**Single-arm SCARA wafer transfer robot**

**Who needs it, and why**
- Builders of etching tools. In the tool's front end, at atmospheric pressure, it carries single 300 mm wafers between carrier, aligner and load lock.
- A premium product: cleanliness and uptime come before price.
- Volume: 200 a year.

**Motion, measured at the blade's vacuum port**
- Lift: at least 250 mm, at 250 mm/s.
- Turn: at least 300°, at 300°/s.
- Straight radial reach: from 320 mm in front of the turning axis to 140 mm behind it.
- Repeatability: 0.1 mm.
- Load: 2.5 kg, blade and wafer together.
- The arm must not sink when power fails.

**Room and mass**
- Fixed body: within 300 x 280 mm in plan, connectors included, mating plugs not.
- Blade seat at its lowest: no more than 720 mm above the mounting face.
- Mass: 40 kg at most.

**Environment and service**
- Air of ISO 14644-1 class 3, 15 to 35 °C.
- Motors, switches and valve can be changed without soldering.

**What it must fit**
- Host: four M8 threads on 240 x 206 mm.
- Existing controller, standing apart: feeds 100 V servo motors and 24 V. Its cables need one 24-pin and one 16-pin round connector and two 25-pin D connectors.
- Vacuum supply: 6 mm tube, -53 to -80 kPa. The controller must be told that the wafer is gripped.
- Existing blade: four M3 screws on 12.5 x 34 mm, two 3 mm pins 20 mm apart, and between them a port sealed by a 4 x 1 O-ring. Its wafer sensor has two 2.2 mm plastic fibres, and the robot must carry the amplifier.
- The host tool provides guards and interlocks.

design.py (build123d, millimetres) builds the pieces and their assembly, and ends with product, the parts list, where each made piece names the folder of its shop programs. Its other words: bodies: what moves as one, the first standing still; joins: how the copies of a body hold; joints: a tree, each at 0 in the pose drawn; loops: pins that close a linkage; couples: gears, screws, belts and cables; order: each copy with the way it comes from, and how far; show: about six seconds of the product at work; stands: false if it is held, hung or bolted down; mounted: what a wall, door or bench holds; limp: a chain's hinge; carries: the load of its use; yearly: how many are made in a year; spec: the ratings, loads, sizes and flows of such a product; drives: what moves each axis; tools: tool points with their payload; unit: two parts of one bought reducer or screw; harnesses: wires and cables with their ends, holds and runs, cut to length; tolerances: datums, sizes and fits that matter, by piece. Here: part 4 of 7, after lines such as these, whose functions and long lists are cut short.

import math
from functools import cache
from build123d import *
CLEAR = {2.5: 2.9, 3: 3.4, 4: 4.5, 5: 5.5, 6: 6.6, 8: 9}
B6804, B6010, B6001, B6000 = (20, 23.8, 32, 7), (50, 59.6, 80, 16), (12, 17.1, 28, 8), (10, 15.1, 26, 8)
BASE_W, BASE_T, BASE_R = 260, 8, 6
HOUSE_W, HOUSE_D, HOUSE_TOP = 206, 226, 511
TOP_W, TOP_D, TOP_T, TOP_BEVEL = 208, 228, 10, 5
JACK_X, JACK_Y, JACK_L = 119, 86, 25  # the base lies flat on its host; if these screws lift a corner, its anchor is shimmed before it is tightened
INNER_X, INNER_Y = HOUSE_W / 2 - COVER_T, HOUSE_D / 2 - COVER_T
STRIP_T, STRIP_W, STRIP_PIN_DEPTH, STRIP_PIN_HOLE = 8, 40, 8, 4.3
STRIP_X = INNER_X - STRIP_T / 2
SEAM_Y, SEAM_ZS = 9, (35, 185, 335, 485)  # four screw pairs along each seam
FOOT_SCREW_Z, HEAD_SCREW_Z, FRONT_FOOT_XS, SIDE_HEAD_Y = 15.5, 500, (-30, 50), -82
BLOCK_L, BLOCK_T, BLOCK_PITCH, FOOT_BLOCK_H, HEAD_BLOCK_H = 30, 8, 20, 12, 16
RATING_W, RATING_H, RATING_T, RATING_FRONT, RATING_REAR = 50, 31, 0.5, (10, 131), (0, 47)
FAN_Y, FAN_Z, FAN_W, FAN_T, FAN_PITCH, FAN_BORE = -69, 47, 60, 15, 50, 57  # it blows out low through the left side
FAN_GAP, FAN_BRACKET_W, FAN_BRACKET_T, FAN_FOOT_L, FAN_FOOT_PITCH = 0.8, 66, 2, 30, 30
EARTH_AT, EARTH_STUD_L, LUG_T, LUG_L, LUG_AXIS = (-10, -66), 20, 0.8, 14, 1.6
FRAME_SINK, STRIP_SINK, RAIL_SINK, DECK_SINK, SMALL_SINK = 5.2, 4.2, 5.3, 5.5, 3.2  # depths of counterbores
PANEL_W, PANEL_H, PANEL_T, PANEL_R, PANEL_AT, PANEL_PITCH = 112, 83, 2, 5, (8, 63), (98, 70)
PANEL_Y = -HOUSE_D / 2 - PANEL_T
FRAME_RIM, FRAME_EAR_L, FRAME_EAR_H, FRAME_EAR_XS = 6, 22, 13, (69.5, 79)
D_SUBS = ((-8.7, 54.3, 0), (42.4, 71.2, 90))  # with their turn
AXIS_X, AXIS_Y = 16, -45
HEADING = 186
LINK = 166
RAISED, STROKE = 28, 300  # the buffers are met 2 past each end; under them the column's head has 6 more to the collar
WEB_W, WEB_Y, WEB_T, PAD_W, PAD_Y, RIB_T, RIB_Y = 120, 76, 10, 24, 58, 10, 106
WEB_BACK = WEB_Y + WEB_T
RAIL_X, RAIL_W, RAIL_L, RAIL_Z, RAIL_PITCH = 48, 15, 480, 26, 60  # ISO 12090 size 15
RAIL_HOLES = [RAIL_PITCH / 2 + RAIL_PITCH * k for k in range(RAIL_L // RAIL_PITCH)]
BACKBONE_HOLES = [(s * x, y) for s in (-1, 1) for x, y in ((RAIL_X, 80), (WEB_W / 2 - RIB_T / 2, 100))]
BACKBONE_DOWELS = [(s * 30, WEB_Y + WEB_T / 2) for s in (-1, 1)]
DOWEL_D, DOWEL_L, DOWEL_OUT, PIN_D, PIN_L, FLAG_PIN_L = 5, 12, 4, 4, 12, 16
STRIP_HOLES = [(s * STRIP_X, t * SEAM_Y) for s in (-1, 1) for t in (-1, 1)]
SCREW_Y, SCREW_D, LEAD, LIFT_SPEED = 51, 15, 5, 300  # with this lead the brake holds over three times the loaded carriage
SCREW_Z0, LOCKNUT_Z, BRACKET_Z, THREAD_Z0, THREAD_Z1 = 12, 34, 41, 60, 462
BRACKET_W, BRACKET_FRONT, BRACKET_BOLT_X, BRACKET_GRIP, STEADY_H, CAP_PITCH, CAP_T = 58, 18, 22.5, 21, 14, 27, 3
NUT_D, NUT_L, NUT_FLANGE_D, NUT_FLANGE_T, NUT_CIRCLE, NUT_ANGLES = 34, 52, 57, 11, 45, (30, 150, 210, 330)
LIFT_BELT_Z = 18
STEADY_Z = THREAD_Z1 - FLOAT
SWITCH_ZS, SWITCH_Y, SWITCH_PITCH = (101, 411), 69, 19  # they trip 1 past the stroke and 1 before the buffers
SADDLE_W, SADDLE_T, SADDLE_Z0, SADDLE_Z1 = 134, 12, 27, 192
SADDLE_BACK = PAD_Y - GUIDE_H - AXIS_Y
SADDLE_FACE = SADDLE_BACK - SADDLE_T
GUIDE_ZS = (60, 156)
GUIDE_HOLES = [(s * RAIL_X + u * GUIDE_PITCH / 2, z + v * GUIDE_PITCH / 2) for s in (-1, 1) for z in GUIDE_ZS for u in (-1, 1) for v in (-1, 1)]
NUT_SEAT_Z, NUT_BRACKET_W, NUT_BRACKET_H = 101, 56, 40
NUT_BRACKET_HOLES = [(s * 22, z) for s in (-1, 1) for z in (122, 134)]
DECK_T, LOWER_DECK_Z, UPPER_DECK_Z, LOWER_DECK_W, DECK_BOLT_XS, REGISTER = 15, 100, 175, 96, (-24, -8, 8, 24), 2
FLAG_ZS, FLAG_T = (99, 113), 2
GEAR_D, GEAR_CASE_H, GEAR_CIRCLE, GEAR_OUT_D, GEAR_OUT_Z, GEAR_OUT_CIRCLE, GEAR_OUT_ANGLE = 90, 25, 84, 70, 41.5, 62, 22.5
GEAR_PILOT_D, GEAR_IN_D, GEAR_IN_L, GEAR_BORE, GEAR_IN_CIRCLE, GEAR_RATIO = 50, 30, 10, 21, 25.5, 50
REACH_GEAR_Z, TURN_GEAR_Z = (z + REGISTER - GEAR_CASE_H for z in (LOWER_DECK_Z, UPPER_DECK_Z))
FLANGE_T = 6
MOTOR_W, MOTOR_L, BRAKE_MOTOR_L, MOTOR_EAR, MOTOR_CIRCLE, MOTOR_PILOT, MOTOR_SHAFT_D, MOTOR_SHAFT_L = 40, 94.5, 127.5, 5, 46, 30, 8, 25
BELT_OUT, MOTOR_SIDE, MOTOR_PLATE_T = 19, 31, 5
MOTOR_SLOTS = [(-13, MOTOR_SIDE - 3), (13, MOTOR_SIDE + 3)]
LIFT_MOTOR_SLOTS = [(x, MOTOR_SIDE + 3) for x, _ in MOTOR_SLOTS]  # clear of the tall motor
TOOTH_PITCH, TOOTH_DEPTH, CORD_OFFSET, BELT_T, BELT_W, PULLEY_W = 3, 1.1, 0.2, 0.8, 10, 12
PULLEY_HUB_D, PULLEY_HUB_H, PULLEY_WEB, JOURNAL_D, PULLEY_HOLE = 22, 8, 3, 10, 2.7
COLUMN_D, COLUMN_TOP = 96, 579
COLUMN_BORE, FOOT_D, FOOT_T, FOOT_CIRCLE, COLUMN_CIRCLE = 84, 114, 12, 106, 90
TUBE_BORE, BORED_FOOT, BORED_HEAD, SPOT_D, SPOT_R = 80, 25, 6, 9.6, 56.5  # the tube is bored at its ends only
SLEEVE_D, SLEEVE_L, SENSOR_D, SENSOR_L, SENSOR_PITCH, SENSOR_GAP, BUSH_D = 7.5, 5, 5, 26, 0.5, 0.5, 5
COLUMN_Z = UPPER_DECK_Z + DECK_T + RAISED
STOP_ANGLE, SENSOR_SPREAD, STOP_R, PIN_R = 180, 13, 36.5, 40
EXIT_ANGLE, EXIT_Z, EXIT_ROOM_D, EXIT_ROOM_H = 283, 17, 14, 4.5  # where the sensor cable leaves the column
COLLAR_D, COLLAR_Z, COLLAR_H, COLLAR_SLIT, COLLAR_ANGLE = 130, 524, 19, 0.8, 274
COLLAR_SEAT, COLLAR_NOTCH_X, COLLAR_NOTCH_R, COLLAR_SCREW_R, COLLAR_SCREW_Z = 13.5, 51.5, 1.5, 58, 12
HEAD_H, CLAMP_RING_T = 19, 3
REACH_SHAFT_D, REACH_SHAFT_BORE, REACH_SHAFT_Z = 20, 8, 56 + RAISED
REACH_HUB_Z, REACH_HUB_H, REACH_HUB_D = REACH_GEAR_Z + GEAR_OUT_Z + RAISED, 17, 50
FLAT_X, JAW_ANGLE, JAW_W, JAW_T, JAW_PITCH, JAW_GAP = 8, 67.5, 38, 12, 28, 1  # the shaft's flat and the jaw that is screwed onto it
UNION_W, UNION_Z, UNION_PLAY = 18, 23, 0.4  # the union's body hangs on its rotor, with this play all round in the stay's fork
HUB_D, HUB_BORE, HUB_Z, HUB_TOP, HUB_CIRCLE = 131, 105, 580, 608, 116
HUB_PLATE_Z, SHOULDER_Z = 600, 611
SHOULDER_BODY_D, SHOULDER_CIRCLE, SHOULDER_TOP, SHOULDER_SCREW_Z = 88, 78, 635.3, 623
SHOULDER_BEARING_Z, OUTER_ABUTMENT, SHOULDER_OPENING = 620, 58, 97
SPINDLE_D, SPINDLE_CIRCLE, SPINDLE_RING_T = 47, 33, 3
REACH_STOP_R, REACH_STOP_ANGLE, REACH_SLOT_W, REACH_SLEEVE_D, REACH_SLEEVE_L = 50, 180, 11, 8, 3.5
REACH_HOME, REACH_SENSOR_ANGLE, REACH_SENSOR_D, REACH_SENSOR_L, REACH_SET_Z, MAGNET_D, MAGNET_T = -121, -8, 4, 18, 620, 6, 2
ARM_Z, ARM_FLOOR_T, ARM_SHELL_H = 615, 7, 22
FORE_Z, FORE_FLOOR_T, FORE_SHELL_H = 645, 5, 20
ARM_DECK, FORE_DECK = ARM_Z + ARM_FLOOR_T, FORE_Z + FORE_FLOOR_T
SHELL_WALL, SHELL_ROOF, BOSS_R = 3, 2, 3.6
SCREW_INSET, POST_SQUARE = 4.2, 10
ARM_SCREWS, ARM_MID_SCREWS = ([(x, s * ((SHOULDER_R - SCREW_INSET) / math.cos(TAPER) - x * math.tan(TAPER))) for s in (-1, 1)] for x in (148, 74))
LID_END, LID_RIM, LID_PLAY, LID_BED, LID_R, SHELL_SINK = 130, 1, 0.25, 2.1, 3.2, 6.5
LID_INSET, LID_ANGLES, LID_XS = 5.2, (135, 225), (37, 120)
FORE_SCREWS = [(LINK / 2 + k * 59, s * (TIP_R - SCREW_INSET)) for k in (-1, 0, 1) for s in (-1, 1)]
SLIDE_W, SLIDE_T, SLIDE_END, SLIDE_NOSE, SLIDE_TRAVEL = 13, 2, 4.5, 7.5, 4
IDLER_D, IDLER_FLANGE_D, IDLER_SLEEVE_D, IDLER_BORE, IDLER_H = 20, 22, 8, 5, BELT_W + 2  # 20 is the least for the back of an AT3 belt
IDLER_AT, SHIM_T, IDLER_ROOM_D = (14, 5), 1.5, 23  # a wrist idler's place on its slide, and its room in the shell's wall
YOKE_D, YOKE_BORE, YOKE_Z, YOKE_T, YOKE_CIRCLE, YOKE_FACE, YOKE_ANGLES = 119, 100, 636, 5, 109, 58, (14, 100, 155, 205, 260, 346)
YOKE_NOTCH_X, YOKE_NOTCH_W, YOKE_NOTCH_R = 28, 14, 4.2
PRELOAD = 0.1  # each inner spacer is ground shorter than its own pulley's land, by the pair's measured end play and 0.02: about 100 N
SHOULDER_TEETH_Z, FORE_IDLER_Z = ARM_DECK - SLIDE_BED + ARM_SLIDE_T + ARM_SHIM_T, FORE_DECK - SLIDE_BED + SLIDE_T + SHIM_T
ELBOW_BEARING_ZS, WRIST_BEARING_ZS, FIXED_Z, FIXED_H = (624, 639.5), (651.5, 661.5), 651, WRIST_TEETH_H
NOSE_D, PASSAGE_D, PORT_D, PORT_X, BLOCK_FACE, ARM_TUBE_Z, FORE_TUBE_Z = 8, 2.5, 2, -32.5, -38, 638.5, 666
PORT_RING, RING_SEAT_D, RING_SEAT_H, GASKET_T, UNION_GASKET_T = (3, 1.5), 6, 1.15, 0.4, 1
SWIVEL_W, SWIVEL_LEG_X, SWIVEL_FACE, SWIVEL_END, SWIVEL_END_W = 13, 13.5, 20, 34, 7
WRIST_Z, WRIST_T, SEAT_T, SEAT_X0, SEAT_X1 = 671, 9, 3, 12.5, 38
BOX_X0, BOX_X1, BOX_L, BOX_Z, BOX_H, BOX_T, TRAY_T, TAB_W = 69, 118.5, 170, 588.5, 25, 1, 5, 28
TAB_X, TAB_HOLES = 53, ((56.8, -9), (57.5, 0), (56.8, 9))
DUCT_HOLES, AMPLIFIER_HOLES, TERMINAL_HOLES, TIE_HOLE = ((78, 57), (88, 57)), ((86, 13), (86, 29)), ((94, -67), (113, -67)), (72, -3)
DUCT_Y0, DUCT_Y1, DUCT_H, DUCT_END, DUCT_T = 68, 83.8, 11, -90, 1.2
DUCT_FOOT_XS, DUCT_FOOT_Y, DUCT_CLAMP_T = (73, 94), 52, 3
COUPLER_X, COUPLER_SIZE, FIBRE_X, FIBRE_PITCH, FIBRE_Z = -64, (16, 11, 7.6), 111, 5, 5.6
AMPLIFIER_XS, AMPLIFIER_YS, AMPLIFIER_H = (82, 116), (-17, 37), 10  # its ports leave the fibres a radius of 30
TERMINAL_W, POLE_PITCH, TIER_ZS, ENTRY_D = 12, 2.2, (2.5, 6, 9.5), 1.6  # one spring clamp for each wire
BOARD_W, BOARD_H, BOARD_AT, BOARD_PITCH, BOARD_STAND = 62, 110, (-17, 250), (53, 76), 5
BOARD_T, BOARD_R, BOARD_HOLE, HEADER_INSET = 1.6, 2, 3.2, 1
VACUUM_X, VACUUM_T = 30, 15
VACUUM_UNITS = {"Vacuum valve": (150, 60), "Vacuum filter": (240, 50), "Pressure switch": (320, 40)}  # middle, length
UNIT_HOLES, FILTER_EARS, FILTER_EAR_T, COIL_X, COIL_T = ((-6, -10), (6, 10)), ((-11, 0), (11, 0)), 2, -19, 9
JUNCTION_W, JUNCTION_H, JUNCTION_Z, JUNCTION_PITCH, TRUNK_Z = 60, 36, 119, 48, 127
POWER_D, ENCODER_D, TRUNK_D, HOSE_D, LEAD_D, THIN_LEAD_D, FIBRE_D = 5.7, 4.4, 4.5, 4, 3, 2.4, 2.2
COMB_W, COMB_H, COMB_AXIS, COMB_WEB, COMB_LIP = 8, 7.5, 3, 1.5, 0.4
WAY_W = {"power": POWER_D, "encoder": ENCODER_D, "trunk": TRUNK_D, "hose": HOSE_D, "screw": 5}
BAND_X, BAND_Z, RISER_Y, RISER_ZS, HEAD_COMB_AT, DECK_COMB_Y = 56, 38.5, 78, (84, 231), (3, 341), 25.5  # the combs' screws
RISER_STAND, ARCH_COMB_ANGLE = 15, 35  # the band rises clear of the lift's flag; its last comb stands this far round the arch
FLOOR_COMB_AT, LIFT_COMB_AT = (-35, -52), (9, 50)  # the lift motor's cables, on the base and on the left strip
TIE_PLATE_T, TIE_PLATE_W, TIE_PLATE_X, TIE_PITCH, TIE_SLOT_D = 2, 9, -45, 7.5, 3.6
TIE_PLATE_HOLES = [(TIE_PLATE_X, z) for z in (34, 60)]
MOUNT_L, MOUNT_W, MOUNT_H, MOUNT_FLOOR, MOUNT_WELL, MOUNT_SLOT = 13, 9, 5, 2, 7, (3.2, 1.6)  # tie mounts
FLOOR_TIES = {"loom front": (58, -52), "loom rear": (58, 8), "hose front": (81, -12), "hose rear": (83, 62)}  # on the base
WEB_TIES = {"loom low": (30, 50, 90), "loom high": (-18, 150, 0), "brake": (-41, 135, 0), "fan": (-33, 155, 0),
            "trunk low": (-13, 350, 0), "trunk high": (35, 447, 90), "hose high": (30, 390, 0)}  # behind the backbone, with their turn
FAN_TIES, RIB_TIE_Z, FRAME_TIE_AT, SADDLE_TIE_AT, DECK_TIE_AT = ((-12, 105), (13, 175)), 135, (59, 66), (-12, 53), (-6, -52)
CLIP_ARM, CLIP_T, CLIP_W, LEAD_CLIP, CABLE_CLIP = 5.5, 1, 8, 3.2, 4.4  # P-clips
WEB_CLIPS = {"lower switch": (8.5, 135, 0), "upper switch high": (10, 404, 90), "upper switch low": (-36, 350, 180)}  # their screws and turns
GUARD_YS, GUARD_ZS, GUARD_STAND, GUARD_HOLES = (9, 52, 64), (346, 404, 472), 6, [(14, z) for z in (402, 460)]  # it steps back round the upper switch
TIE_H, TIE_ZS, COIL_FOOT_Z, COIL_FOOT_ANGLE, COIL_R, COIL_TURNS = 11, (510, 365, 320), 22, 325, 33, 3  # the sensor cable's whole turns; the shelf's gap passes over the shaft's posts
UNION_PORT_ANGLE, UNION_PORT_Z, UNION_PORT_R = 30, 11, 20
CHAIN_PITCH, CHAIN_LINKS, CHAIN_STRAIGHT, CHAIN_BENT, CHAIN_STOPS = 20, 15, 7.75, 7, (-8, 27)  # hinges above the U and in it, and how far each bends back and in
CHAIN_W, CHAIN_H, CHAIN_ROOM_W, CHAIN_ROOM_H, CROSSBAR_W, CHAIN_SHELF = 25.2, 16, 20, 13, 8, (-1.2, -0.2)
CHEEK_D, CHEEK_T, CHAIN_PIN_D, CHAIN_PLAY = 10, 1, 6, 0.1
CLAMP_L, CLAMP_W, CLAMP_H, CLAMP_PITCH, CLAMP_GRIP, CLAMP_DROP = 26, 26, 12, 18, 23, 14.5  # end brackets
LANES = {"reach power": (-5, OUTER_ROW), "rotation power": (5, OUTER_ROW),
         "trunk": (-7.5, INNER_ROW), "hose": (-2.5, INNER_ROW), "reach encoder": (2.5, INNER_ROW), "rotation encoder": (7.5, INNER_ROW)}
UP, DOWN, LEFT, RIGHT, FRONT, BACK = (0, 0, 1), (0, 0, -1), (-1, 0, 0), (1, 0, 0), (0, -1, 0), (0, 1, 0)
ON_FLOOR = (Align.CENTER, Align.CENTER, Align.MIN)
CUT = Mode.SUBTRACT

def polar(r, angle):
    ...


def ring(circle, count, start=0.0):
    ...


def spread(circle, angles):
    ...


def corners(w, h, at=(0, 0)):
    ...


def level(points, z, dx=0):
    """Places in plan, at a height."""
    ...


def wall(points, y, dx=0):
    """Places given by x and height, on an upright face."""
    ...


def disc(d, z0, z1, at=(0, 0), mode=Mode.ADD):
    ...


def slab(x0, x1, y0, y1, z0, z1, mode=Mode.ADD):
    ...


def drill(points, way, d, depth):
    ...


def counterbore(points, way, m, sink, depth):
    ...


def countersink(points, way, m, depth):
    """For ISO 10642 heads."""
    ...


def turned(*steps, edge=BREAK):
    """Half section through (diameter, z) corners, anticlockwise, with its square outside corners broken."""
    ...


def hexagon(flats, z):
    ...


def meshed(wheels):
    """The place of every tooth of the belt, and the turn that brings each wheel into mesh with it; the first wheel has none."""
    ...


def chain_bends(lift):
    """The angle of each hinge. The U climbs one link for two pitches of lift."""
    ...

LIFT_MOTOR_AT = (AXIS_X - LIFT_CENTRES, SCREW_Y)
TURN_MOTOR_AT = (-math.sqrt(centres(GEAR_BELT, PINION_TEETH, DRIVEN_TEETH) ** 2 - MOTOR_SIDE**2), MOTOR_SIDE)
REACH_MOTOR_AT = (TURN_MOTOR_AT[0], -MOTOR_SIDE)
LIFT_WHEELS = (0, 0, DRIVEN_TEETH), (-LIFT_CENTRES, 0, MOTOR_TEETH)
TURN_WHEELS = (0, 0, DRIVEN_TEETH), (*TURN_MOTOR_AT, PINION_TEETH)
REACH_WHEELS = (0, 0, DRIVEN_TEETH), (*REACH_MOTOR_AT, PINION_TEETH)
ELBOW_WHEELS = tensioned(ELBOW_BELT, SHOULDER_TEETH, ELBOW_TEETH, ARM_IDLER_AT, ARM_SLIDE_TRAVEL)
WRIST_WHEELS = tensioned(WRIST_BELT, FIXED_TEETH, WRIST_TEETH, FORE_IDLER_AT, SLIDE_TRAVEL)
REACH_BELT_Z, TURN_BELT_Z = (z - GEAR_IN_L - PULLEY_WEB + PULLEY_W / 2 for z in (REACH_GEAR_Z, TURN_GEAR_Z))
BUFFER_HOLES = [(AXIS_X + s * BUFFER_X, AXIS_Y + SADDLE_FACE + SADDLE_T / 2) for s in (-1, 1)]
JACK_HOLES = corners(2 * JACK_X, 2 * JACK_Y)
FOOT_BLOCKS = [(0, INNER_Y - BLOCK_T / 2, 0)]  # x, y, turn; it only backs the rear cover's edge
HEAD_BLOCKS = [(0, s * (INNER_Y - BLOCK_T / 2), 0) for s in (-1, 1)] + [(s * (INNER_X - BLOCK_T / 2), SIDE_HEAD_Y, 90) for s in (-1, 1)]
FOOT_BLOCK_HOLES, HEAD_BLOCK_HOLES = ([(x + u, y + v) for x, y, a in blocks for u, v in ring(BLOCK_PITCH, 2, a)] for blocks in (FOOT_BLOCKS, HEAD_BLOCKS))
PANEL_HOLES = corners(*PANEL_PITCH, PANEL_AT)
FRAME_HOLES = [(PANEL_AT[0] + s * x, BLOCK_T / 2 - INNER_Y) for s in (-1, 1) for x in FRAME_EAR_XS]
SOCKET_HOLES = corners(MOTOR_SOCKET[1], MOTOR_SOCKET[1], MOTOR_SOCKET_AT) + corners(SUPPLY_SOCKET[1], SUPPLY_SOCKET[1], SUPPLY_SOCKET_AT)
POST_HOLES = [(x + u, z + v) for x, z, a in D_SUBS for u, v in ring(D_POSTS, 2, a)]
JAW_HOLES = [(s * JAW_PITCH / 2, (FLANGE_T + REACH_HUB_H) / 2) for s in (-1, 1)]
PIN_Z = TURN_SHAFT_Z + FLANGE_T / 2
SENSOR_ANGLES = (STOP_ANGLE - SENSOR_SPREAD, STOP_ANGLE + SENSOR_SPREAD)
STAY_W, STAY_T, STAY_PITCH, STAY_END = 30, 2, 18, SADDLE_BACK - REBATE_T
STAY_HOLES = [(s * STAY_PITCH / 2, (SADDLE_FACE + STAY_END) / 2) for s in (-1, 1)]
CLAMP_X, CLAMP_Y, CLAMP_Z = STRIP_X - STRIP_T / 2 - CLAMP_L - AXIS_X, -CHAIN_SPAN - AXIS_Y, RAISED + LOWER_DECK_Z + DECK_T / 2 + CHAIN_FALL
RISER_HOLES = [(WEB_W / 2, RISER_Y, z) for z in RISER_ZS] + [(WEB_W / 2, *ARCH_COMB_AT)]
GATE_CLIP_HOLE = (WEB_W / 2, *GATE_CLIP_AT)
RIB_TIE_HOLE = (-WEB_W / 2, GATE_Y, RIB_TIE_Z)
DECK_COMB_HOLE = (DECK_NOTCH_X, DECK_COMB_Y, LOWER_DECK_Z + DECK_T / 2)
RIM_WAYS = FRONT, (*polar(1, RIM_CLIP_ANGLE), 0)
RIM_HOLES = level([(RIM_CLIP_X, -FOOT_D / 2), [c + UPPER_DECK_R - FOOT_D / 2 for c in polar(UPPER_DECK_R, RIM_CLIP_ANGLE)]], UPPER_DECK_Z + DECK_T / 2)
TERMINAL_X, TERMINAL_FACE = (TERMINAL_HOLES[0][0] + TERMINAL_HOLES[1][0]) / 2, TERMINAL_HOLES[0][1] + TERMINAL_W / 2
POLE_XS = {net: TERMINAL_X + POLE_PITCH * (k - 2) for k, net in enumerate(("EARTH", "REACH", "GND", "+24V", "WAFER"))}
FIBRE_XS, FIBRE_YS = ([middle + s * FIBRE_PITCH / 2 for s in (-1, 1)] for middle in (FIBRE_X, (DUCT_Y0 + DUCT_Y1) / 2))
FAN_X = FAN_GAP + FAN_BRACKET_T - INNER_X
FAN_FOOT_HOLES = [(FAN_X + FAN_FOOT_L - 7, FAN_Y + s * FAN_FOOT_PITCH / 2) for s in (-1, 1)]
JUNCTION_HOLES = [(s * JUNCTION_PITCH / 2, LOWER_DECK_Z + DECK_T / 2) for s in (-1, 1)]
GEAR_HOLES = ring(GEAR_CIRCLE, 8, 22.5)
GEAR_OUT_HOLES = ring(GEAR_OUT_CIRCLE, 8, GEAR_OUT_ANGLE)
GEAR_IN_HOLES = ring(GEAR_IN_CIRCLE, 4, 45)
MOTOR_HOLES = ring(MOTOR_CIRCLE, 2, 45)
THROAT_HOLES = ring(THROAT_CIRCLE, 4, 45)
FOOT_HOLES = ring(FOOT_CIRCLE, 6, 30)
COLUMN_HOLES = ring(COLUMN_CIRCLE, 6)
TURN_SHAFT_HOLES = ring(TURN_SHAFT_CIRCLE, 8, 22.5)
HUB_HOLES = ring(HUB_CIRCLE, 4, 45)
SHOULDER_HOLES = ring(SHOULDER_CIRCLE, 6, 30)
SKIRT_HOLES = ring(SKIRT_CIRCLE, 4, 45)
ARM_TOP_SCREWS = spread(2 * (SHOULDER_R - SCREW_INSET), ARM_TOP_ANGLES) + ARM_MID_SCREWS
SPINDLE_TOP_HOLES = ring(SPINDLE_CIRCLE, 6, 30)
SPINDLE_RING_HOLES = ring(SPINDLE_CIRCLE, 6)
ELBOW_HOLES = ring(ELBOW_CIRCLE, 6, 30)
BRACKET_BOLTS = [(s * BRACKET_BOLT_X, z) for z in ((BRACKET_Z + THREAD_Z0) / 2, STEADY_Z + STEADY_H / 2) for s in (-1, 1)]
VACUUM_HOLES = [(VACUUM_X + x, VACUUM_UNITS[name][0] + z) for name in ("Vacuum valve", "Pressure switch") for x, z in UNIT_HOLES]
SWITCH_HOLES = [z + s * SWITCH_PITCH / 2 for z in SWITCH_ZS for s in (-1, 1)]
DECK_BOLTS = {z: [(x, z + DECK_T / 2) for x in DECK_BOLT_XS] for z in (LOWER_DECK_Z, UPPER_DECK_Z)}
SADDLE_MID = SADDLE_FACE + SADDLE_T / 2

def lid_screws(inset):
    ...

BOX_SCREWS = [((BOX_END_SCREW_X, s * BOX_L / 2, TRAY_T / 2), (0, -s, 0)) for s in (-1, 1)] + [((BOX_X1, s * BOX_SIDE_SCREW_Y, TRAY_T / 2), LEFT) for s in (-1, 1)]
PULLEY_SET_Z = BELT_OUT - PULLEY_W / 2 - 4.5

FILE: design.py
@cache
def make_idler_roller():
    z0, z1 = 0.7, IDLER_H - 0.7
    with BuildPart() as roller:
        disc(IDLER_D, z0, z1)
        for z in (z0 - 0.5, z1):
            disc(IDLER_FLANGE_D, z, z + 0.5)
        disc(IDLER_SLEEVE_D + 0.1, 0, z1 + 1, mode=CUT)
    return roller.part


UNION_NECK, UNION_BEARING_D, UNION_BEARING_ZS = 5.5, 14, (-11, -7)  # under the rotor's face; its ball bearing is drawn as a plain collar
UNION_H = REACH_SHAFT_Z - RAISED - UNION_Z - UNION_GASKET_T - UNION_NECK


@cache
def make_union_body():
    with BuildPart() as body:
        Box(UNION_W, UNION_W, UNION_H, align=ON_FLOOR)
        chamfer(body.edges().filter_by(Axis.Z), 3)
        port = Plane((0, 0, UNION_PORT_Z), z_dir=polar(1, UNION_PORT_ANGLE))
        with Locations(port):
            Cylinder(HOSE_D + 0.5, UNION_PORT_R, align=ON_FLOOR)
            Cylinder(HOSE_D / 2, UNION_PORT_R, align=ON_FLOOR, mode=CUT)
        disc(8.1, 8, UNION_H, mode=CUT)
        disc(UNION_BEARING_D + 0.1, *[UNION_H + UNION_NECK + z + play for z, play in zip(UNION_BEARING_ZS, (-0.05, 0.05))], mode=CUT)
    return body.part


@cache
def make_union_rotor():
    with BuildPart() as rotor:
        extrude(hexagon(14, -5), 5)
        disc(10, 0, 7)
        disc(8, -15, -5)
        disc(UNION_BEARING_D, *UNION_BEARING_ZS)
        disc(4, -15, 7, mode=CUT)
    return rotor.part


BARB_HEX, BARB_STUD = 2.5, 3.5


@cache
def make_barb():
    with BuildPart() as barb:
        extrude(hexagon(4.5, 0), BARB_HEX)
        disc(3, -BARB_STUD, 0)
        revolve(turned((0, BARB_HEX), (2.6, BARB_HEX), (2.6, BARB_HEX + 2.5), (3.1, BARB_HEX + 2.5), (2.3, BARB_HEX + 5), (0, BARB_HEX + 5), edge=0))
        disc(1.6, -BARB_STUD, BARB_HEX + 5, mode=CUT)
    return barb.part


@cache
def make_proximity_switch(d, length):
    with BuildPart() as switch:
        revolve(turned((0, 0), (d, 0), (d, length), (0, length)))
    return switch.part


@cache
def make_magnet():
    with BuildPart() as magnet:
        disc(MAGNET_D, 0, MAGNET_T)
    return magnet.part


@cache
def make_slot_switch():
    """Lies on x = 0, with its fork toward the front."""
    slot = (SADDLE_W - WEB_W + FLAG_T) / 2
    with BuildPart() as switch:
        slab(0, 3, -4, 4, -13, 13)
        slab(0, slot + 7, -4, 4, -3.5, 3.5)
        slab(slot - 7, slot + 7, -12, -4, -3.5, 3.5)
        slab(slot - 2.5, slot + 2.5, -12, -4, -4, 4, CUT)
        drill([(0, 0, s * SWITCH_PITCH / 2) for s in (-1, 1)], RIGHT, 3.2, 3)
    return switch.part


def push_in_ports(name):
    """A port with its release ring at each end of a unit that lies on y = 0."""
    half, axis = VACUUM_UNITS[name][1] / 2, (0, VACUUM_T / 2)
    disc(10, 2.5 - half, half - 2.5, axis)
    disc(6, -half, half, axis)
    for z in (-half, half - 1.2):
        disc(9, z, z + 1.2, axis)
    disc(4, -half, half, axis, CUT)


@cache
def make_vacuum_valve():
    """Sub-base with a sintered vent; the poppet and its coil lie across it."""
    with BuildPart() as valve:
        slab(-9, 9, 0, VACUUM_T, -20, 20)
        slab(-7, 9, VACUUM_T, VACUUM_T + COIL_T, -5, 5)
        with BuildSketch(Plane.YZ.offset(-7)):
            with Locations((VACUUM_T + COIL_T / 2, 0)):
                RectangleRounded(COIL_T, 11, 2)
        extrude(amount=COIL_X + 3)
        slab(COIL_X - 3, COIL_X + 3, VACUUM_T + 2, VACUUM_T + COIL_T - 2, 0, 10)  # plug
        with Locations(Plane((9, VACUUM_T / 2, -4), z_dir=RIGHT)):
            Cone(4, 3, 7, align=ON_FLOOR)
        drill([(2, VACUUM_T + COIL_T, 0)], FRONT, 3, 1)  # manual override
        push_in_ports("Vacuum valve")
        drill(wall(UNIT_HOLES, 0), BACK, 3.2, VACUUM_T)
    return valve.part


@cache
def make_vacuum_filter():
    """Bowl between two caps, which unscrew for the element, in a saddle with two ears."""
    axis = (0, VACUUM_T / 2)
    with BuildPart() as bowl:
        disc(12, -12, 12, axis)
        for z in (-17, -4, 9):
            disc(14, z, z + 8, axis)
        with BuildSketch(Plane.XZ):
            SlotCenterToCenter(math.dist(*FILTER_EARS), 7.5)
        extrude(amount=-FILTER_EAR_T)
        push_in_ports("Vacuum filter")
        drill(wall(FILTER_EARS, 0), BACK, 3.2, FILTER_EAR_T)
    return bowl.part


@cache
def make_pressure_switch():
    """Through body with the sensor's head, its trimmer and its lamp."""
    with BuildPart() as switch:
        slab(-9, 9, 0, VACUUM_T, -14, 14)
        fillet(switch.edges().filter_by(Axis.Y), 2)
        slab(-14, 9, 3, VACUUM_T + 6, -6, 6)
        drill([(3, VACUUM_T + 6, 0)], FRONT, 4, 1)
        drill([(-7, VACUUM_T + 6, 0)], FRONT, 2, 0.5)
        push_in_ports("Pressure switch")
        drill(wall(UNIT_HOLES, 0), BACK, 3.2, VACUUM_T)
    return switch.part


@cache
def make_cable_clip(d):
    """Nylon strap round a cable of that diameter, with both its ends under one screw."""
    with BuildPart() as clip:
        with BuildSketch(Plane.XZ):
            with Locations((-CLIP_W / 2, 0)):
                Rectangle(CLIP_W / 2 + CLIP_ARM + d / 2, 2 * CLIP_T, align=Align.MIN)
            with Locations((CLIP_ARM + d / 2, CLIP_T + d / 2)):
                Circle(d / 2 + CLIP_T)
                Circle(d / 2, mode=CUT)
        extrude(amount=CLIP_W / 2, both=True)
        disc(CLEAR[3], 0, 2 * CLIP_T, mode=CUT)
    return clip.part


@cache
def make_tie_mount():
    """Saddle on one screw; a tie passes under its two bridges, round a bundle that runs along y."""
    with BuildPart() as mount:
        with BuildSketch():
            RectangleRounded(MOUNT_L, MOUNT_W, 1.5)
        extrude(amount=MOUNT_H)
        disc(MOUNT_WELL, MOUNT_FLOOR, MOUNT_H, mode=CUT)
        with Locations((0, 0, MOUNT_FLOOR)):
            Box(MOUNT_L, *MOUNT_SLOT, align=ON_FLOOR, mode=CUT)
        countersink([(0, 0, MOUNT_FLOOR)], DOWN, 3, MOUNT_FLOOR)
    return mount.part


@cache
def make_tie_post():
    """Stand-off with an M3 stud; its strap closes round a cable that runs along x."""
    with BuildPart() as post:
        extrude(hexagon(4.5, 0), 3)
        disc(3, -4, TIE_H - 2)
        with BuildSketch(Plane.YZ):
            with Locations((0, TIE_H)):
                Circle(2.7)
                Circle(1.6, mode=CUT)
        extrude(amount=1.75, both=True)
    return post.part


@cache
def make_toothed_washer():
    with BuildPart() as washer:
        with BuildSketch():
            Circle(4)
            Circle(2.15, mode=CUT)
            with PolarLocations(4, 8):
                Rectangle(1.6, 1.2, mode=CUT)
        extrude(amount=WASHER_T[4])
    return washer.part


@cache
def make_earth_lug(m):
    with BuildPart() as lug:
        disc(2 * m, 0, LUG_T)
        slab(-1.8, 1.8, 4 - LUG_L, 0, 0, LUG_T)
        with Locations(Plane((0, -LUG_L, LUG_AXIS), z_dir=BACK)):
            Cylinder(1.8, 6, align=ON_FLOOR)
        drill([(0, -LUG_L, LUG_AXIS)], BACK, 2, 5)
        disc(m + 0.3, 0, LUG_T, mode=CUT)
    return lug.part


@cache
def make_chain_link():
    """Hangs by the eyes of its outer cheeks; the inner cheeks carry the next link's pins. Its slanted shoulders are the stops.

    Its inner crossbar and its shelf snap out, so that cables are laid in with their plugs on; they are drawn in one with it"""
    half, outer = CHAIN_H / 2, CHAIN_W / 2 - CHEEK_T
    back, bent = (half * math.tan(math.radians(abs(stop)) / 2) for stop in CHAIN_STOPS)
    with BuildPart() as link:
        with BuildSketch(Plane.YZ):
            Polygon((0, 0), (-half, -bent), (-half, bent - CHAIN_PITCH), (0, -CHAIN_PITCH), (half, back - CHAIN_PITCH), (half, -back), align=None)
            with Locations((0, 0), (0, -CHAIN_PITCH)):
                Circle(CHEEK_D / 2)
        extrude(amount=CHAIN_W / 2, both=True)
        with BuildSketch(Plane.YZ):
            with Locations((0, -CHAIN_PITCH / 2)):
                Rectangle(2 * CHAIN_H, 2 * CHAIN_PITCH)
                Rectangle(2 * CHAIN_H, CROSSBAR_W, mode=CUT)
                Rectangle(CHAIN_ROOM_H, CROSSBAR_W)
        extrude(amount=CHAIN_ROOM_W / 2, both=True, mode=CUT)
        slab(-CHAIN_ROOM_W / 2, CHAIN_ROOM_W / 2, *CHAIN_SHELF, (-CHAIN_PITCH - CROSSBAR_W) / 2, (CROSSBAR_W - CHAIN_PITCH) / 2)
        for s in (-1, 1):
            drill([(0, 0, 0)], (s, 0, 0), CHEEK_D + 4 * CHAIN_PLAY, outer)
            drill([(0, 0, 0)], (s, 0, 0), CHAIN_PIN_D + 2 * CHAIN_PLAY, CHAIN_W)
            root = (s * (outer - CHAIN_PLAY), 0, -CHAIN_PITCH)
            drill([root], (s, 0, 0), CHEEK_D + 4 * CHAIN_PLAY, CHAIN_W)
            with Locations(Plane(root, z_dir=(s, 0, 0))):
                Cylinder(CHAIN_PIN_D / 2, CHEEK_T, align=ON_FLOOR)
    return link.part


def chain_bracket(link, side):
    """Half a link under a strain relief; its rubber-lined jaws are drawn as one block with a way for each line"""
    with BuildPart() as bracket:
        add(Pos(CLAMP_L / 2, 0, -CLAMP_DROP) * link)
        split(bisect_by=Plane.XY.offset(-CLAMP_H / 2), keep=Keep.BOTTOM)
        with BuildSketch():
            with Locations((CLAMP_L / 2, 0)):
                Rectangle(CLAMP_L, CLAMP_W)
                for name, (x, row) in LANES.items():
                    with Locations((side * x, -row)):
                        Circle(WAY_W[name.split()[-1]] / 2, mode=CUT)
        extrude(amount=CLAMP_H / 2, both=True)
        counterbore([(CLAMP_L, s * CLAMP_PITCH / 2, 0) for s in (-1, 1)], LEFT, 3, CLAMP_L - CLAMP_GRIP, CLAMP_L)
    return bracket.part


@cache
def make_fixed_chain_bracket():
    return chain_bracket(Pos(0, 0, CHAIN_PITCH) * Rot(0, 0, 180) * make_chain_link(), -1)


@cache
def make_moving_chain_bracket():
    return chain_bracket(Rot(180, 0, 0) * make_chain_link(), 1)


@cache
def make_cable_bush():
    length = (COLUMN_D - COLUMN_BORE) / 2 + 0.2
    with BuildPart() as bush:
        revolve(turned((3, -length - 1), (BUSH_D - 0.5, -length - 1), (BUSH_D + 0.8, -length), (BUSH_D, -length), (BUSH_D, 0), (7, 0), (7, 1), (3, 1)))
    return bush.part


@cache
def make_fan():
    """Its rotor is drawn in one piece with its frame"""
    with BuildPart() as fan:
        with BuildSketch():
            RectangleRounded(FAN_W, FAN_W, 4)
            Circle(FAN_BORE / 2, mode=CUT)
        extrude(amount=FAN_T)
        slab(-FAN_W / 2, FAN_W / 2, -1.5, 1.5, 0, 2)
        slab(-1.5, 1.5, -FAN_W / 2, FAN_W / 2, 0, 2)
        disc(26, 0, FAN_T - 1)
        with Locations(*[Rot(0, 0, 360 * k / 7) * Pos(19, 0, 8.5) * Rot(40, 0, 0) for k in range(7)]):
            Box(16, 13, 1)
        drill(level(corners(FAN_PITCH, FAN_PITCH), 0), UP, 4.3, FAN_T)
    return fan.part

@cache
def make_fibre_amplifier():
    with BuildPart() as amplifier:
        slab(*AMPLIFIER_XS, *AMPLIFIER_YS, 0, AMPLIFIER_H)
        drill(level(AMPLIFIER_HOLES, 0), UP, 3.2, AMPLIFIER_H)
        drill([(x, AMPLIFIER_YS[1], FIBRE_Z) for x in FIBRE_XS], FRONT, FIBRE_D, 10)
    return amplifier.part


@cache
def make_fibre_coupler():
    """The blade's two fibres plug in at its far end."""
    with BuildPart() as coupler:
        Box(*COUPLER_SIZE, align=(Align.MAX, Align.CENTER, Align.MIN))
        chamfer(coupler.edges().filter_by(Axis.X), 1)
        drill(level(ring(FIBRE_PITCH, 2, 90), FIBRE_Z - DUCT_T), LEFT, FIBRE_D, COUPLER_SIZE[0])
    return coupler.part


@cache
def make_terminal_block():
    (x0, y), (x1, _) = TERMINAL_HOLES
    with BuildPart() as terminal:
        with Locations((TERMINAL_X, y)):
            Box(x1 - x0 + 7, TERMINAL_W, 3.5, align=ON_FLOOR)
            Box(TERMINAL_W, TERMINAL_W, TERMINAL_W, align=ON_FLOOR)
        drill(level(TERMINAL_HOLES, 0), UP, 3.2, 3.5)
        drill([(x, TERMINAL_FACE, z) for x in POLE_XS.values() for z in TIER_ZS], FRONT, ENTRY_D, TERMINAL_W / 2)
    return terminal.part


# ---------------------------------------------------------------- places

BASE = Location()
FAN = BASE * Plane((FAN_X, FAN_Y, FAN_Z), x_dir=BACK, z_dir=RIGHT).location
SPINE = BASE * Pos(AXIS_X, 0)
SCREW = BASE * Pos(AXIS_X, SCREW_Y)
COLUMN = BASE * Pos(AXIS_X, AXIS_Y)
CARRIAGE = COLUMN * Pos(0, 0, RAISED)
HUB = COLUMN * Rot(0, 0, HEADING)
SHOULDER = HUB * Pos(0, 0, SHOULDER_BEARING_Z)
REACH_HUB = HUB * Rot(0, 0, JAW_ANGLE) * Pos(0, 0, REACH_HUB_Z)
REACH_STOP = HUB * Pos(*polar(REACH_STOP_R, REACH_STOP_ANGLE), SHOULDER_Z)
ELBOW = HUB * Pos(LINK, 0)
WRIST = ELBOW * Pos(LINK, 0)
WRIST_PLATE = WRIST * Pos(0, 0, WRIST_Z)
LID = HUB * Pos(0, 0, ARM_DECK + ARM_SHELL_H - LID_BED)
BOX = HUB * Pos(0, 0, BOX_Z)
HUB_EARTH = BOX * Pos(*DUCT_HOLES[0], TRAY_T + DUCT_T + DUCT_CLAMP_T)
PANEL = BASE * Pos(0, PANEL_Y) * Rot(90, 0, 0)
LIFT_MOTOR = BASE * Pos(*LIFT_MOTOR_AT, LIFT_BELT_Z + BELT_OUT) * Rot(0, 180, 0)
TURN_MOTOR = CARRIAGE * Pos(*TURN_MOTOR_AT, TURN_BELT_Z - BELT_OUT) * Rot(0, 0, 180)
REACH_MOTOR = CARRIAGE * Pos(*REACH_MOTOR_AT, REACH_BELT_Z + BELT_OUT) * Rot(0, 180, 0)
MOTORS = (LIFT_MOTOR, TURN_MOTOR, REACH_MOTOR)
ROTORS = [motor * Rot(0, 0, way * meshed(wheels)[1][1]) for motor, way, wheels in zip(MOTORS, (-1, 1, -1), (LIFT_WHEELS, TURN_WHEELS, REACH_WHEELS))]
GEARS = [CARRIAGE * Pos(0, 0, z) for z in (TURN_GEAR_Z, REACH_GEAR_Z)]
OUTPUTS = [gear * Rot(0, 0, HEADING) for gear in GEARS]
COLLAR = COLUMN * Pos(0, 0, COLLAR_Z) * Rot(0, 0, COLLAR_ANGLE)
CLAMPS = [BASE * Pos(STRIP_X - STRIP_T / 2, 0, CLAMP_Z) * Rot(0, 0, 180), CARRIAGE * Pos(CLAMP_X, CLAMP_Y, LOWER_DECK_Z + DECK_T / 2)]
POSTS = [ELBOW * Pos(0, 0, ARM_DECK), WRIST * Pos(0, 0, FORE_DECK)]
TURN_BEARING_Z = COLUMN_TOP + HEAD_H - B6010[3]
WASHER_T, HEAVY_WASHER_T, NUT_H = {4: 0.8, 5: 1}, 1.6, {4: 3.2}
EARTH = BASE * Pos(*EARTH_AT, BASE_T)
LEFT_STRIP, TROUGH = (BASE * Pos(s * (STRIP_X - STRIP_T / 2), 0) for s in (-1, 1))
FRAME_BACK = BLOCK_T - INNER_Y
TIE_PLATE = BASE * Pos(0, FRAME_BACK + BOARD_STAND + TIE_PLATE_T) * Rot(90, 0, 0)
COUPLER = BOX * Pos(COUPLER_X, (DUCT_Y0 + DUCT_Y1) / 2, TRAY_T + DUCT_T)
JUNCTION = CARRIAGE * Pos(0, -LOWER_DECK_W / 2 - BOARD_STAND, JUNCTION_Z) * Rot(90, 0, 0)
UNITS = {name: SPINE * Pos(VACUUM_X, WEB_BACK, z) for name, (z, _) in VACUUM_UNITS.items()}
ARM_TUBE_L, FORE_TUBE_L = (LINK + BLOCK_FACE - face - 2 * (GASKET_T + BARB_HEX) for face in (YOKE_NOTCH_X, SWIVEL_FACE))


def facing(frame, points, way=UP):
    """Places in a frame whose z points that way: for a screw, the way its head looks."""
    across = RIGHT if abs(way[2]) else Vector(UP).cross(Vector(way))
    return [frame * Plane(p, x_dir=across, z_dir=way).location for p in points]


def seated(frame, at, way, across):
    """One place whose z points that way, and its x across."""
    return frame * Plane(at, x_dir=across, z_dir=way).location


def each(frames, points, way=UP):
    return [place for frame in frames for place in facing(frame, points, way)]


def raised(places, by):
    return [place * Pos(0, 0, by) for place in places]


def radial(frame, r, z, angles):
    return [facing(frame, [(*polar(r, a), z)], (*polar(1, a), 0))[0] for a in angles]


def slides(frame, slide, wheels, z):
    """The same plate serves on both sides, turned over."""
    x, y = slide[0], wheels[3][1] - IDLER_AT[1]
    return [frame * Plane((x, s * y, z + SLIDE_T * (s < 0)), x_dir=RIGHT, z_dir=(0, 0, s)).location for s in (-1, 1)]


def idlers(frame, wheels, z):
    """Each with its y pointing away from the belt."""
    return [frame * Pos(x, y, z) * Rot(0, 0, 180 * (y < 0)) for x, y, _ in wheels[1::2]]


def hung(pin):
    """The chain's links, each on the pins of the one before."""
    links = []
    for bend in chain_bends(0):
        links.append(pin * Rot(-bend, 0, 0))
        pin = links[-1] * Pos(0, 0, -CHAIN_PITCH)
    return links


MOTOR_WASHERS = facing(LIFT_MOTOR, level(LIFT_MOTOR_SLOTS, 0), DOWN) + each(MOTORS[1:], level(MOTOR_SLOTS, MOTOR_PLATE_T))
FAN_WASHERS = facing(FAN, level(corners(FAN_PITCH, FAN_PITCH), FAN_T))
GUARD_SPACERS = facing(TROUGH, [(0, y, z) for y, z in GUARD_HOLES], LEFT)
COLLAR_WASHERS = facing(COLLAR, [(COLLAR_SCREW_R, COLLAR_SEAT, COLLAR_SCREW_Z)], BACK)
BOARD_SPACERS = facing(SPINE, wall(corners(*BOARD_PITCH, BOARD_AT), WEB_BACK), BACK) + facing(CARRIAGE, wall(JUNCTION_HOLES, -LOWER_DECK_W / 2), FRONT)
ARM_IDLERS, FORE_IDLERS = idlers(HUB, ELBOW_WHEELS, SHOULDER_TEETH_Z), idlers(ELBOW, WRIST_WHEELS, FORE_IDLER_Z)
ARM_BEARINGS = [frame * Pos(0, 0, z) for frame, zs in ((ELBOW, ELBOW_BEARING_ZS), (WRIST, WRIST_BEARING_ZS)) for z in zs]
SCREW_BEARINGS = [SCREW * Pos(0, 0, THREAD_Z0 - k * B6001[3]) for k in (1, 2)]
CAPS = facing(SCREW, [(0, 0, THREAD_Z0)]) + facing(SCREW, [(0, 0, STEADY_Z)], DOWN)
BARB_SEATS = [p for frame, face, z in ((HUB, YOKE_NOTCH_X, ARM_TUBE_Z), (ELBOW, SWIVEL_FACE, FORE_TUBE_Z)) for p in facing(frame, [(face, 0, z)], RIGHT) + facing(frame, [(LINK + BLOCK_FACE, 0, z)], LEFT)]
PLATE_SPACERS, GATE_SPACER = facing(BASE, wall(TIE_PLATE_HOLES, FRAME_BACK), BACK), seated(SPINE, GATE_CLIP_HOLE, RIGHT, DOWN)
FRAME_SEAT = seated(BASE, (BAND_X, FRAME_BACK, BAND_Z), BACK, UP)
RISER_SEATS = [seated(SPINE, hole, RIGHT, FRONT) * Rot(0, 0, turn) for hole, turn in zip(RISER_HOLES, (0, 0, ARCH_COMB_ANGLE))]
COMB_PLACES = {
    "Band comb": [*raised([FRAME_SEAT], COMB_W), seated(TROUGH, (0, 0, BAND_Z), LEFT, UP), *raised(RISER_SEATS, RISER_STAND)],
    "Head comb": [seated(TROUGH, (0, *HEAD_COMB_AT), LEFT, BACK)],
    "Deck comb": [seated(CARRIAGE, DECK_COMB_HOLE, RIGHT, BACK)],
    "Twin comb": [BASE * Pos(*FLOOR_COMB_AT, BASE_T), seated(LEFT_STRIP, (0, *LIFT_COMB_AT), RIGHT, BACK)],
}
MOUNTS = {
    **{name: BASE * Pos(*at, BASE_T) for name, at in FLOOR_TIES.items()},
    **{name: seated(SPINE, (x, WEB_BACK, z), BACK, LEFT) * Rot(0, 0, turn) for name, (x, z, turn) in WEB_TIES.items()},
    "rib": seated(SPINE, RIB_TIE_HOLE, LEFT, FRONT),
    "fan low": seated(LEFT_STRIP, (0, *FAN_TIES[0]), RIGHT, BACK),
    "fan high": seated(LEFT_STRIP, (0, *FAN_TIES[1]), RIGHT, DOWN),
    "frame": seated(BASE, *wall([FRAME_TIE_AT], FRAME_BACK), BACK, RIGHT),
    "saddle": seated(CARRIAGE, *wall([SADDLE_TIE_AT], SADDLE_FACE), FRONT, UP),
    "upper deck": seated(CARRIAGE, (*DECK_TIE_AT, UPPER_DECK_Z), DOWN, FRONT),
}
LEAD_CLIPS = [*[seated(SPINE, (x, WEB_BACK, z), BACK, LEFT) * Rot(0, 0, turn) for x, z, turn in WEB_CLIPS.values()], seated(CARRIAGE, RIM_HOLES[0], RIM_WAYS[0], RIGHT)]
CABLE_CLIPS = [*[GATE_SPACER * Pos(0, 0, RISER_STAND + 2 * CLIP_T * k) * Rot(0, 0, 180 * k) for k in (0, 1)], seated(CARRIAGE, RIM_HOLES[1], RIM_WAYS[1], UP)]
D_PLACES = [PANEL * Pos(x, z, -PANEL_T) * Rot(0, 0, turn) for x, z, turn in D_SUBS]

# Pieces with several copies
AT = {
    "Levelling screw": facing(BASE, level(JACK_HOLES, JACK_L)),
    "Levelling nut": facing(BASE, level(JACK_HOLES, BASE_T)),
    "Backbone dowel": facing(SPINE, level(BACKBONE_DOWELS, BASE_T + DOWEL_L - DOWEL_OUT), DOWN),
    "Backbone screw": facing(SPINE, level(BACKBONE_HOLES, FRAME_SINK), DOWN) + facing(SPINE, level(BACKBONE_HOLES, HOUSE_TOP + TOP_T - FRAME_SINK)),
    "Cover strip": [BASE * Pos(s * STRIP_X, 0) for s in (-1, 1)],
    "Strip foot screw": facing(BASE, level(STRIP_HOLES, STRIP_SINK), DOWN),
    "Strip pin": facing(BASE, level(ring(2 * STRIP_X, 2, 180), HOUSE_TOP - STRIP_PIN_DEPTH)),
    "Foot block": [BASE * Pos(x, y, BASE_T) * Rot(0, 0, a) for x, y, a in FOOT_BLOCKS],
    "Head block": [BASE * Pos(x, y, HOUSE_TOP - HEAD_BLOCK_H) * Rot(0, 0, a) for x, y, a in HEAD_BLOCKS],
    "Foot block screw": facing(BASE, level(FOOT_BLOCK_HOLES, BASE_T + FOOT_BLOCK_H)),
    "Block screw": facing(BASE, level(HEAD_BLOCK_HOLES, HOUSE_TOP - HEAD_BLOCK_H), DOWN),
    "Cover screw": facing(BASE, wall([(0, HEAD_SCREW_Z)] + [(x, FOOT_SCREW_Z) for x in FRONT_FOOT_XS], -HOUSE_D / 2), FRONT)
    + facing(BASE, wall([(0, HEAD_SCREW_Z)], HOUSE_D / 2), BACK)
    + [p for s in (-1, 1) for p in facing(BASE * Pos(s * HOUSE_W / 2, 0), [(0, t * SEAM_Y, z) for t in (-1, 1) for z in SEAM_ZS] + [(0, SIDE_HEAD_Y, HEAD_SCREW_Z)], (s, 0, 0))],
    "Rating plate": facing(BASE, wall([RATING_FRONT], -HOUSE_D / 2), FRONT) + facing(BASE, wall([RATING_REAR], HOUSE_D / 2), BACK),
    "Frame screw": facing(BASE, level(FRAME_HOLES, BASE_T + FRAME_EAR_H)),
    "Plate screw": facing(PANEL, level(PANEL_HOLES, 0)),
    "Connector screw": facing(PANEL, level(SOCKET_HOLES, 0)),
    "D connector": D_PLACES,
    "D connector insert": D_PLACES,
    "Jack post": facing(PANEL, level(POST_HOLES, 0)),
    "Fan bracket screw": facing(BASE, level(FAN_FOOT_HOLES, BASE_T + FAN_BRACKET_T)),
    "Fan washer": FAN_WASHERS,
    "Fan screw": raised(FAN_WASHERS, WASHER_T[4]),
    "Throat screw": facing(COLUMN, level(THROAT_HOLES, COLLAR_Z)),
    "Collar washer": COLLAR_WASHERS,
    "Collar screw": raised(COLLAR_WASHERS, WASHER_T[5]),
    "Guide rail": [SPINE * Pos(s * RAIL_X, PAD_Y, RAIL_Z) for s in (-1, 1)],
    "Guide block": [SPINE * Pos(s * RAIL_X, PAD_Y, z + RAISED) for s in (-1, 1) for z in GUIDE_ZS],
    "Rail screw": facing(SPINE, [(s * RAIL_X, PAD_Y - RAIL_W + RAIL_SINK, RAIL_Z + z) for s in (-1, 1) for z in RAIL_HOLES], FRONT),
    "Guide screw": facing(CARRIAGE, wall(GUIDE_HOLES, SADDLE_FACE), FRONT),
    "Buffer": facing(BASE, level(BUFFER_HOLES, BASE_T)) + facing(BASE, level(BUFFER_HOLES, HOUSE_TOP), DOWN),
    "Screw bearing inner ring": SCREW_BEARINGS,
    "Screw bearing outer ring": SCREW_BEARINGS,
    "Bearing cap": CAPS,
    "Cap screw": each(CAPS, level(corners(CAP_PITCH, CAP_PITCH), CAP_T)),
    "Bracket screw": facing(SPINE, wall(BRACKET_BOLTS, WEB_Y - BRACKET_GRIP), FRONT),
    "Nut flange screw": facing(SCREW, level(spread(NUT_CIRCLE, NUT_ANGLES), NUT_SEAT_Z + RAISED - NUT_FLANGE_T), DOWN),
    "Nut bracket screw": facing(CARRIAGE, wall(NUT_BRACKET_HOLES, SADDLE_FACE), FRONT),
    "Deck screw": facing(CARRIAGE, wall(DECK_BOLTS[UPPER_DECK_Z] + DECK_BOLTS[LOWER_DECK_Z], SADDLE_BACK - DECK_SINK), BACK),
    "Flag screw": facing(CARRIAGE, [(SADDLE_W / 2 + FLAG_T, SADDLE_MID, z) for z in FLAG_ZS], RIGHT),
    "Lift limit switch": [SPINE * Pos(WEB_W / 2, SWITCH_Y, z) for z in SWITCH_ZS],
    "Switch screw": facing(SPINE, [(WEB_W / 2 + 3, SWITCH_Y, z) for z in SWITCH_HOLES], RIGHT),
    "Motor bracket": MOTORS[1:],
    "Servo motor case": MOTORS[1:],
    "Servo motor shaft": ROTORS[1:],
    "Motor pulley": ROTORS[:1],
    "Motor screw": each(MOTORS, level(MOTOR_HOLES, -MOTOR_EAR), DOWN),
    "Pulley set screw": each(ROTORS, [(8.5, 0, PULLEY_SET_Z)], RIGHT) + facing(SCREW, [(0, -9.5, LIFT_BELT_Z + (PULLEY_W + PULLEY_HUB_H) / 2)], FRONT),
    "Tension washer": MOTOR_WASHERS,
    "Lift tension screw": raised(MOTOR_WASHERS[:2], HEAVY_WASHER_T),
    "Tension screw": raised(MOTOR_WASHERS[2:], HEAVY_WASHER_T),
    "Gear case": GEARS,
    "Gear input": GEARS,
    "Gear output": OUTPUTS,
    "Gear pulley": raised(GEARS, -GEAR_IN_L - PULLEY_WEB),
    "Gear case screw": each(GEARS, level(GEAR_HOLES, 0), DOWN),
    "Gear pulley screw": each(GEARS, level(GEAR_IN_HOLES, -GEAR_IN_L - PULLEY_WEB), DOWN),
    "Gear output screw": each(OUTPUTS, level(GEAR_OUT_HOLES, GEAR_OUT_Z + FLANGE_T)),
    "Stay screw": facing(CARRIAGE, level(STAY_HOLES, SADDLE_Z0 - STAY_T), DOWN),
    "Proximity switch": radial(COLUMN, PIN_R + SENSOR_GAP, PIN_Z, SENSOR_ANGLES),
    "Switch nut": radial(COLUMN, SPOT_R, PIN_Z, SENSOR_ANGLES),
    "Flag pin": radial(HUB, PIN_R - FLAG_PIN_L, PIN_Z, [90]),
    "Cable bush": radial(COLUMN, COLUMN_D / 2, COLUMN_Z + EXIT_Z, [EXIT_ANGLE]),
    "Column foot screw": facing(COLUMN, level(FOOT_HOLES, COLUMN_Z + FOOT_T)),
    "Column head screw": facing(COLUMN, level(COLUMN_HOLES, COLUMN_TOP + HEAD_H + CLAMP_RING_T)),
    "Chain link": hung(TROUGH * Pos(-CLAMP_L / 2, 0, CLAMP_Z - CLAMP_DROP)),
    "Clamp screw": each(CLAMPS, [(CLAMP_GRIP, s * CLAMP_PITCH / 2, 0) for s in (-1, 1)], RIGHT),
    "Board spacer": BOARD_SPACERS,
    "Board screw": raised(BOARD_SPACERS, BOARD_STAND + BOARD_T),
    "Valve screw": facing(SPINE, wall(VACUUM_HOLES, WEB_BACK + VACUUM_T), BACK),
    "Drum screw": facing(HUB, level(HUB_HOLES, HUB_Z), DOWN),
    "Tab screw": facing(HUB, level(TAB_HOLES, HUB_PLATE_Z)),
    "Hub screw": facing(HUB, level(TURN_SHAFT_HOLES, SHOULDER_Z - SMALL_SINK)),
    "Shoulder screw": facing(HUB, level(SHOULDER_HOLES, SHOULDER_SCREW_Z)),

    "Switch set screw": radial(HUB, (SHOULDER_CIRCLE + REACH_SENSOR_D) / 2 + 4, REACH_SET_Z, [REACH_SENSOR_ANGLE]),
    "Duct screw": raised([HUB_EARTH], LUG_T) + facing(BOX, level(DUCT_HOLES[1:], TRAY_T + DUCT_T + DUCT_CLAMP_T)),
    "Amplifier screw": facing(BOX, level(AMPLIFIER_HOLES, TRAY_T + AMPLIFIER_H)),
    "Terminal screw": facing(BOX, level(TERMINAL_HOLES, TRAY_T + 3.5)),
    "Box screw": [facing(BOX, [at], [-c for c in way])[0] for at, way in BOX_SCREWS],
    "Arm bearing inner ring": [at * Pos(0, 0, -PRELOAD * (k % 2)) for k, at in enumerate(ARM_BEARINGS)],
    "Arm bearing outer ring": ARM_BEARINGS,
    "Spindle ring screw": facing(SHOULDER, level(SPINDLE_RING_HOLES, -SPINDLE_RING_T), DOWN),
    "Jaw screw": facing(REACH_HUB, [(FLAT_X + JAW_T, y, z) for y, z in JAW_HOLES], RIGHT),
    "Skirt screw": facing(HUB, level(SKIRT_HOLES, ARM_DECK)),
    "Yoke leg screw": facing(HUB, level(spread(YOKE_CIRCLE, YOKE_ANGLES), YOKE_Z + YOKE_T - 5.5)),
    "Yoke flange screw": facing(HUB, level(SPINDLE_TOP_HOLES, YOKE_Z + YOKE_T)),
    "Elbow post screw": facing(ELBOW, level(corners(POST_SQUARE, POST_SQUARE), ARM_Z), DOWN),
    "Wrist post screw": facing(WRIST, level(corners(POST_SQUARE, POST_SQUARE), FORE_Z), DOWN),
    "Upper shell screw": facing(HUB, level(ARM_SCREWS, ARM_Z), DOWN),
    "Shoulder shell screw": facing(HUB, level(ARM_TOP_SCREWS, ARM_DECK + ARM_SHELL_H - SHELL_SINK)),
    "Lid screw": facing(LID, level(lid_screws(LID_INSET), SHELL_ROOF)),
    "Forearm shell screw": facing(ELBOW, level(FORE_SCREWS, FORE_Z), DOWN),
    "Elbow screw": facing(ELBOW, level(ELBOW_HOLES, FORE_DECK)),
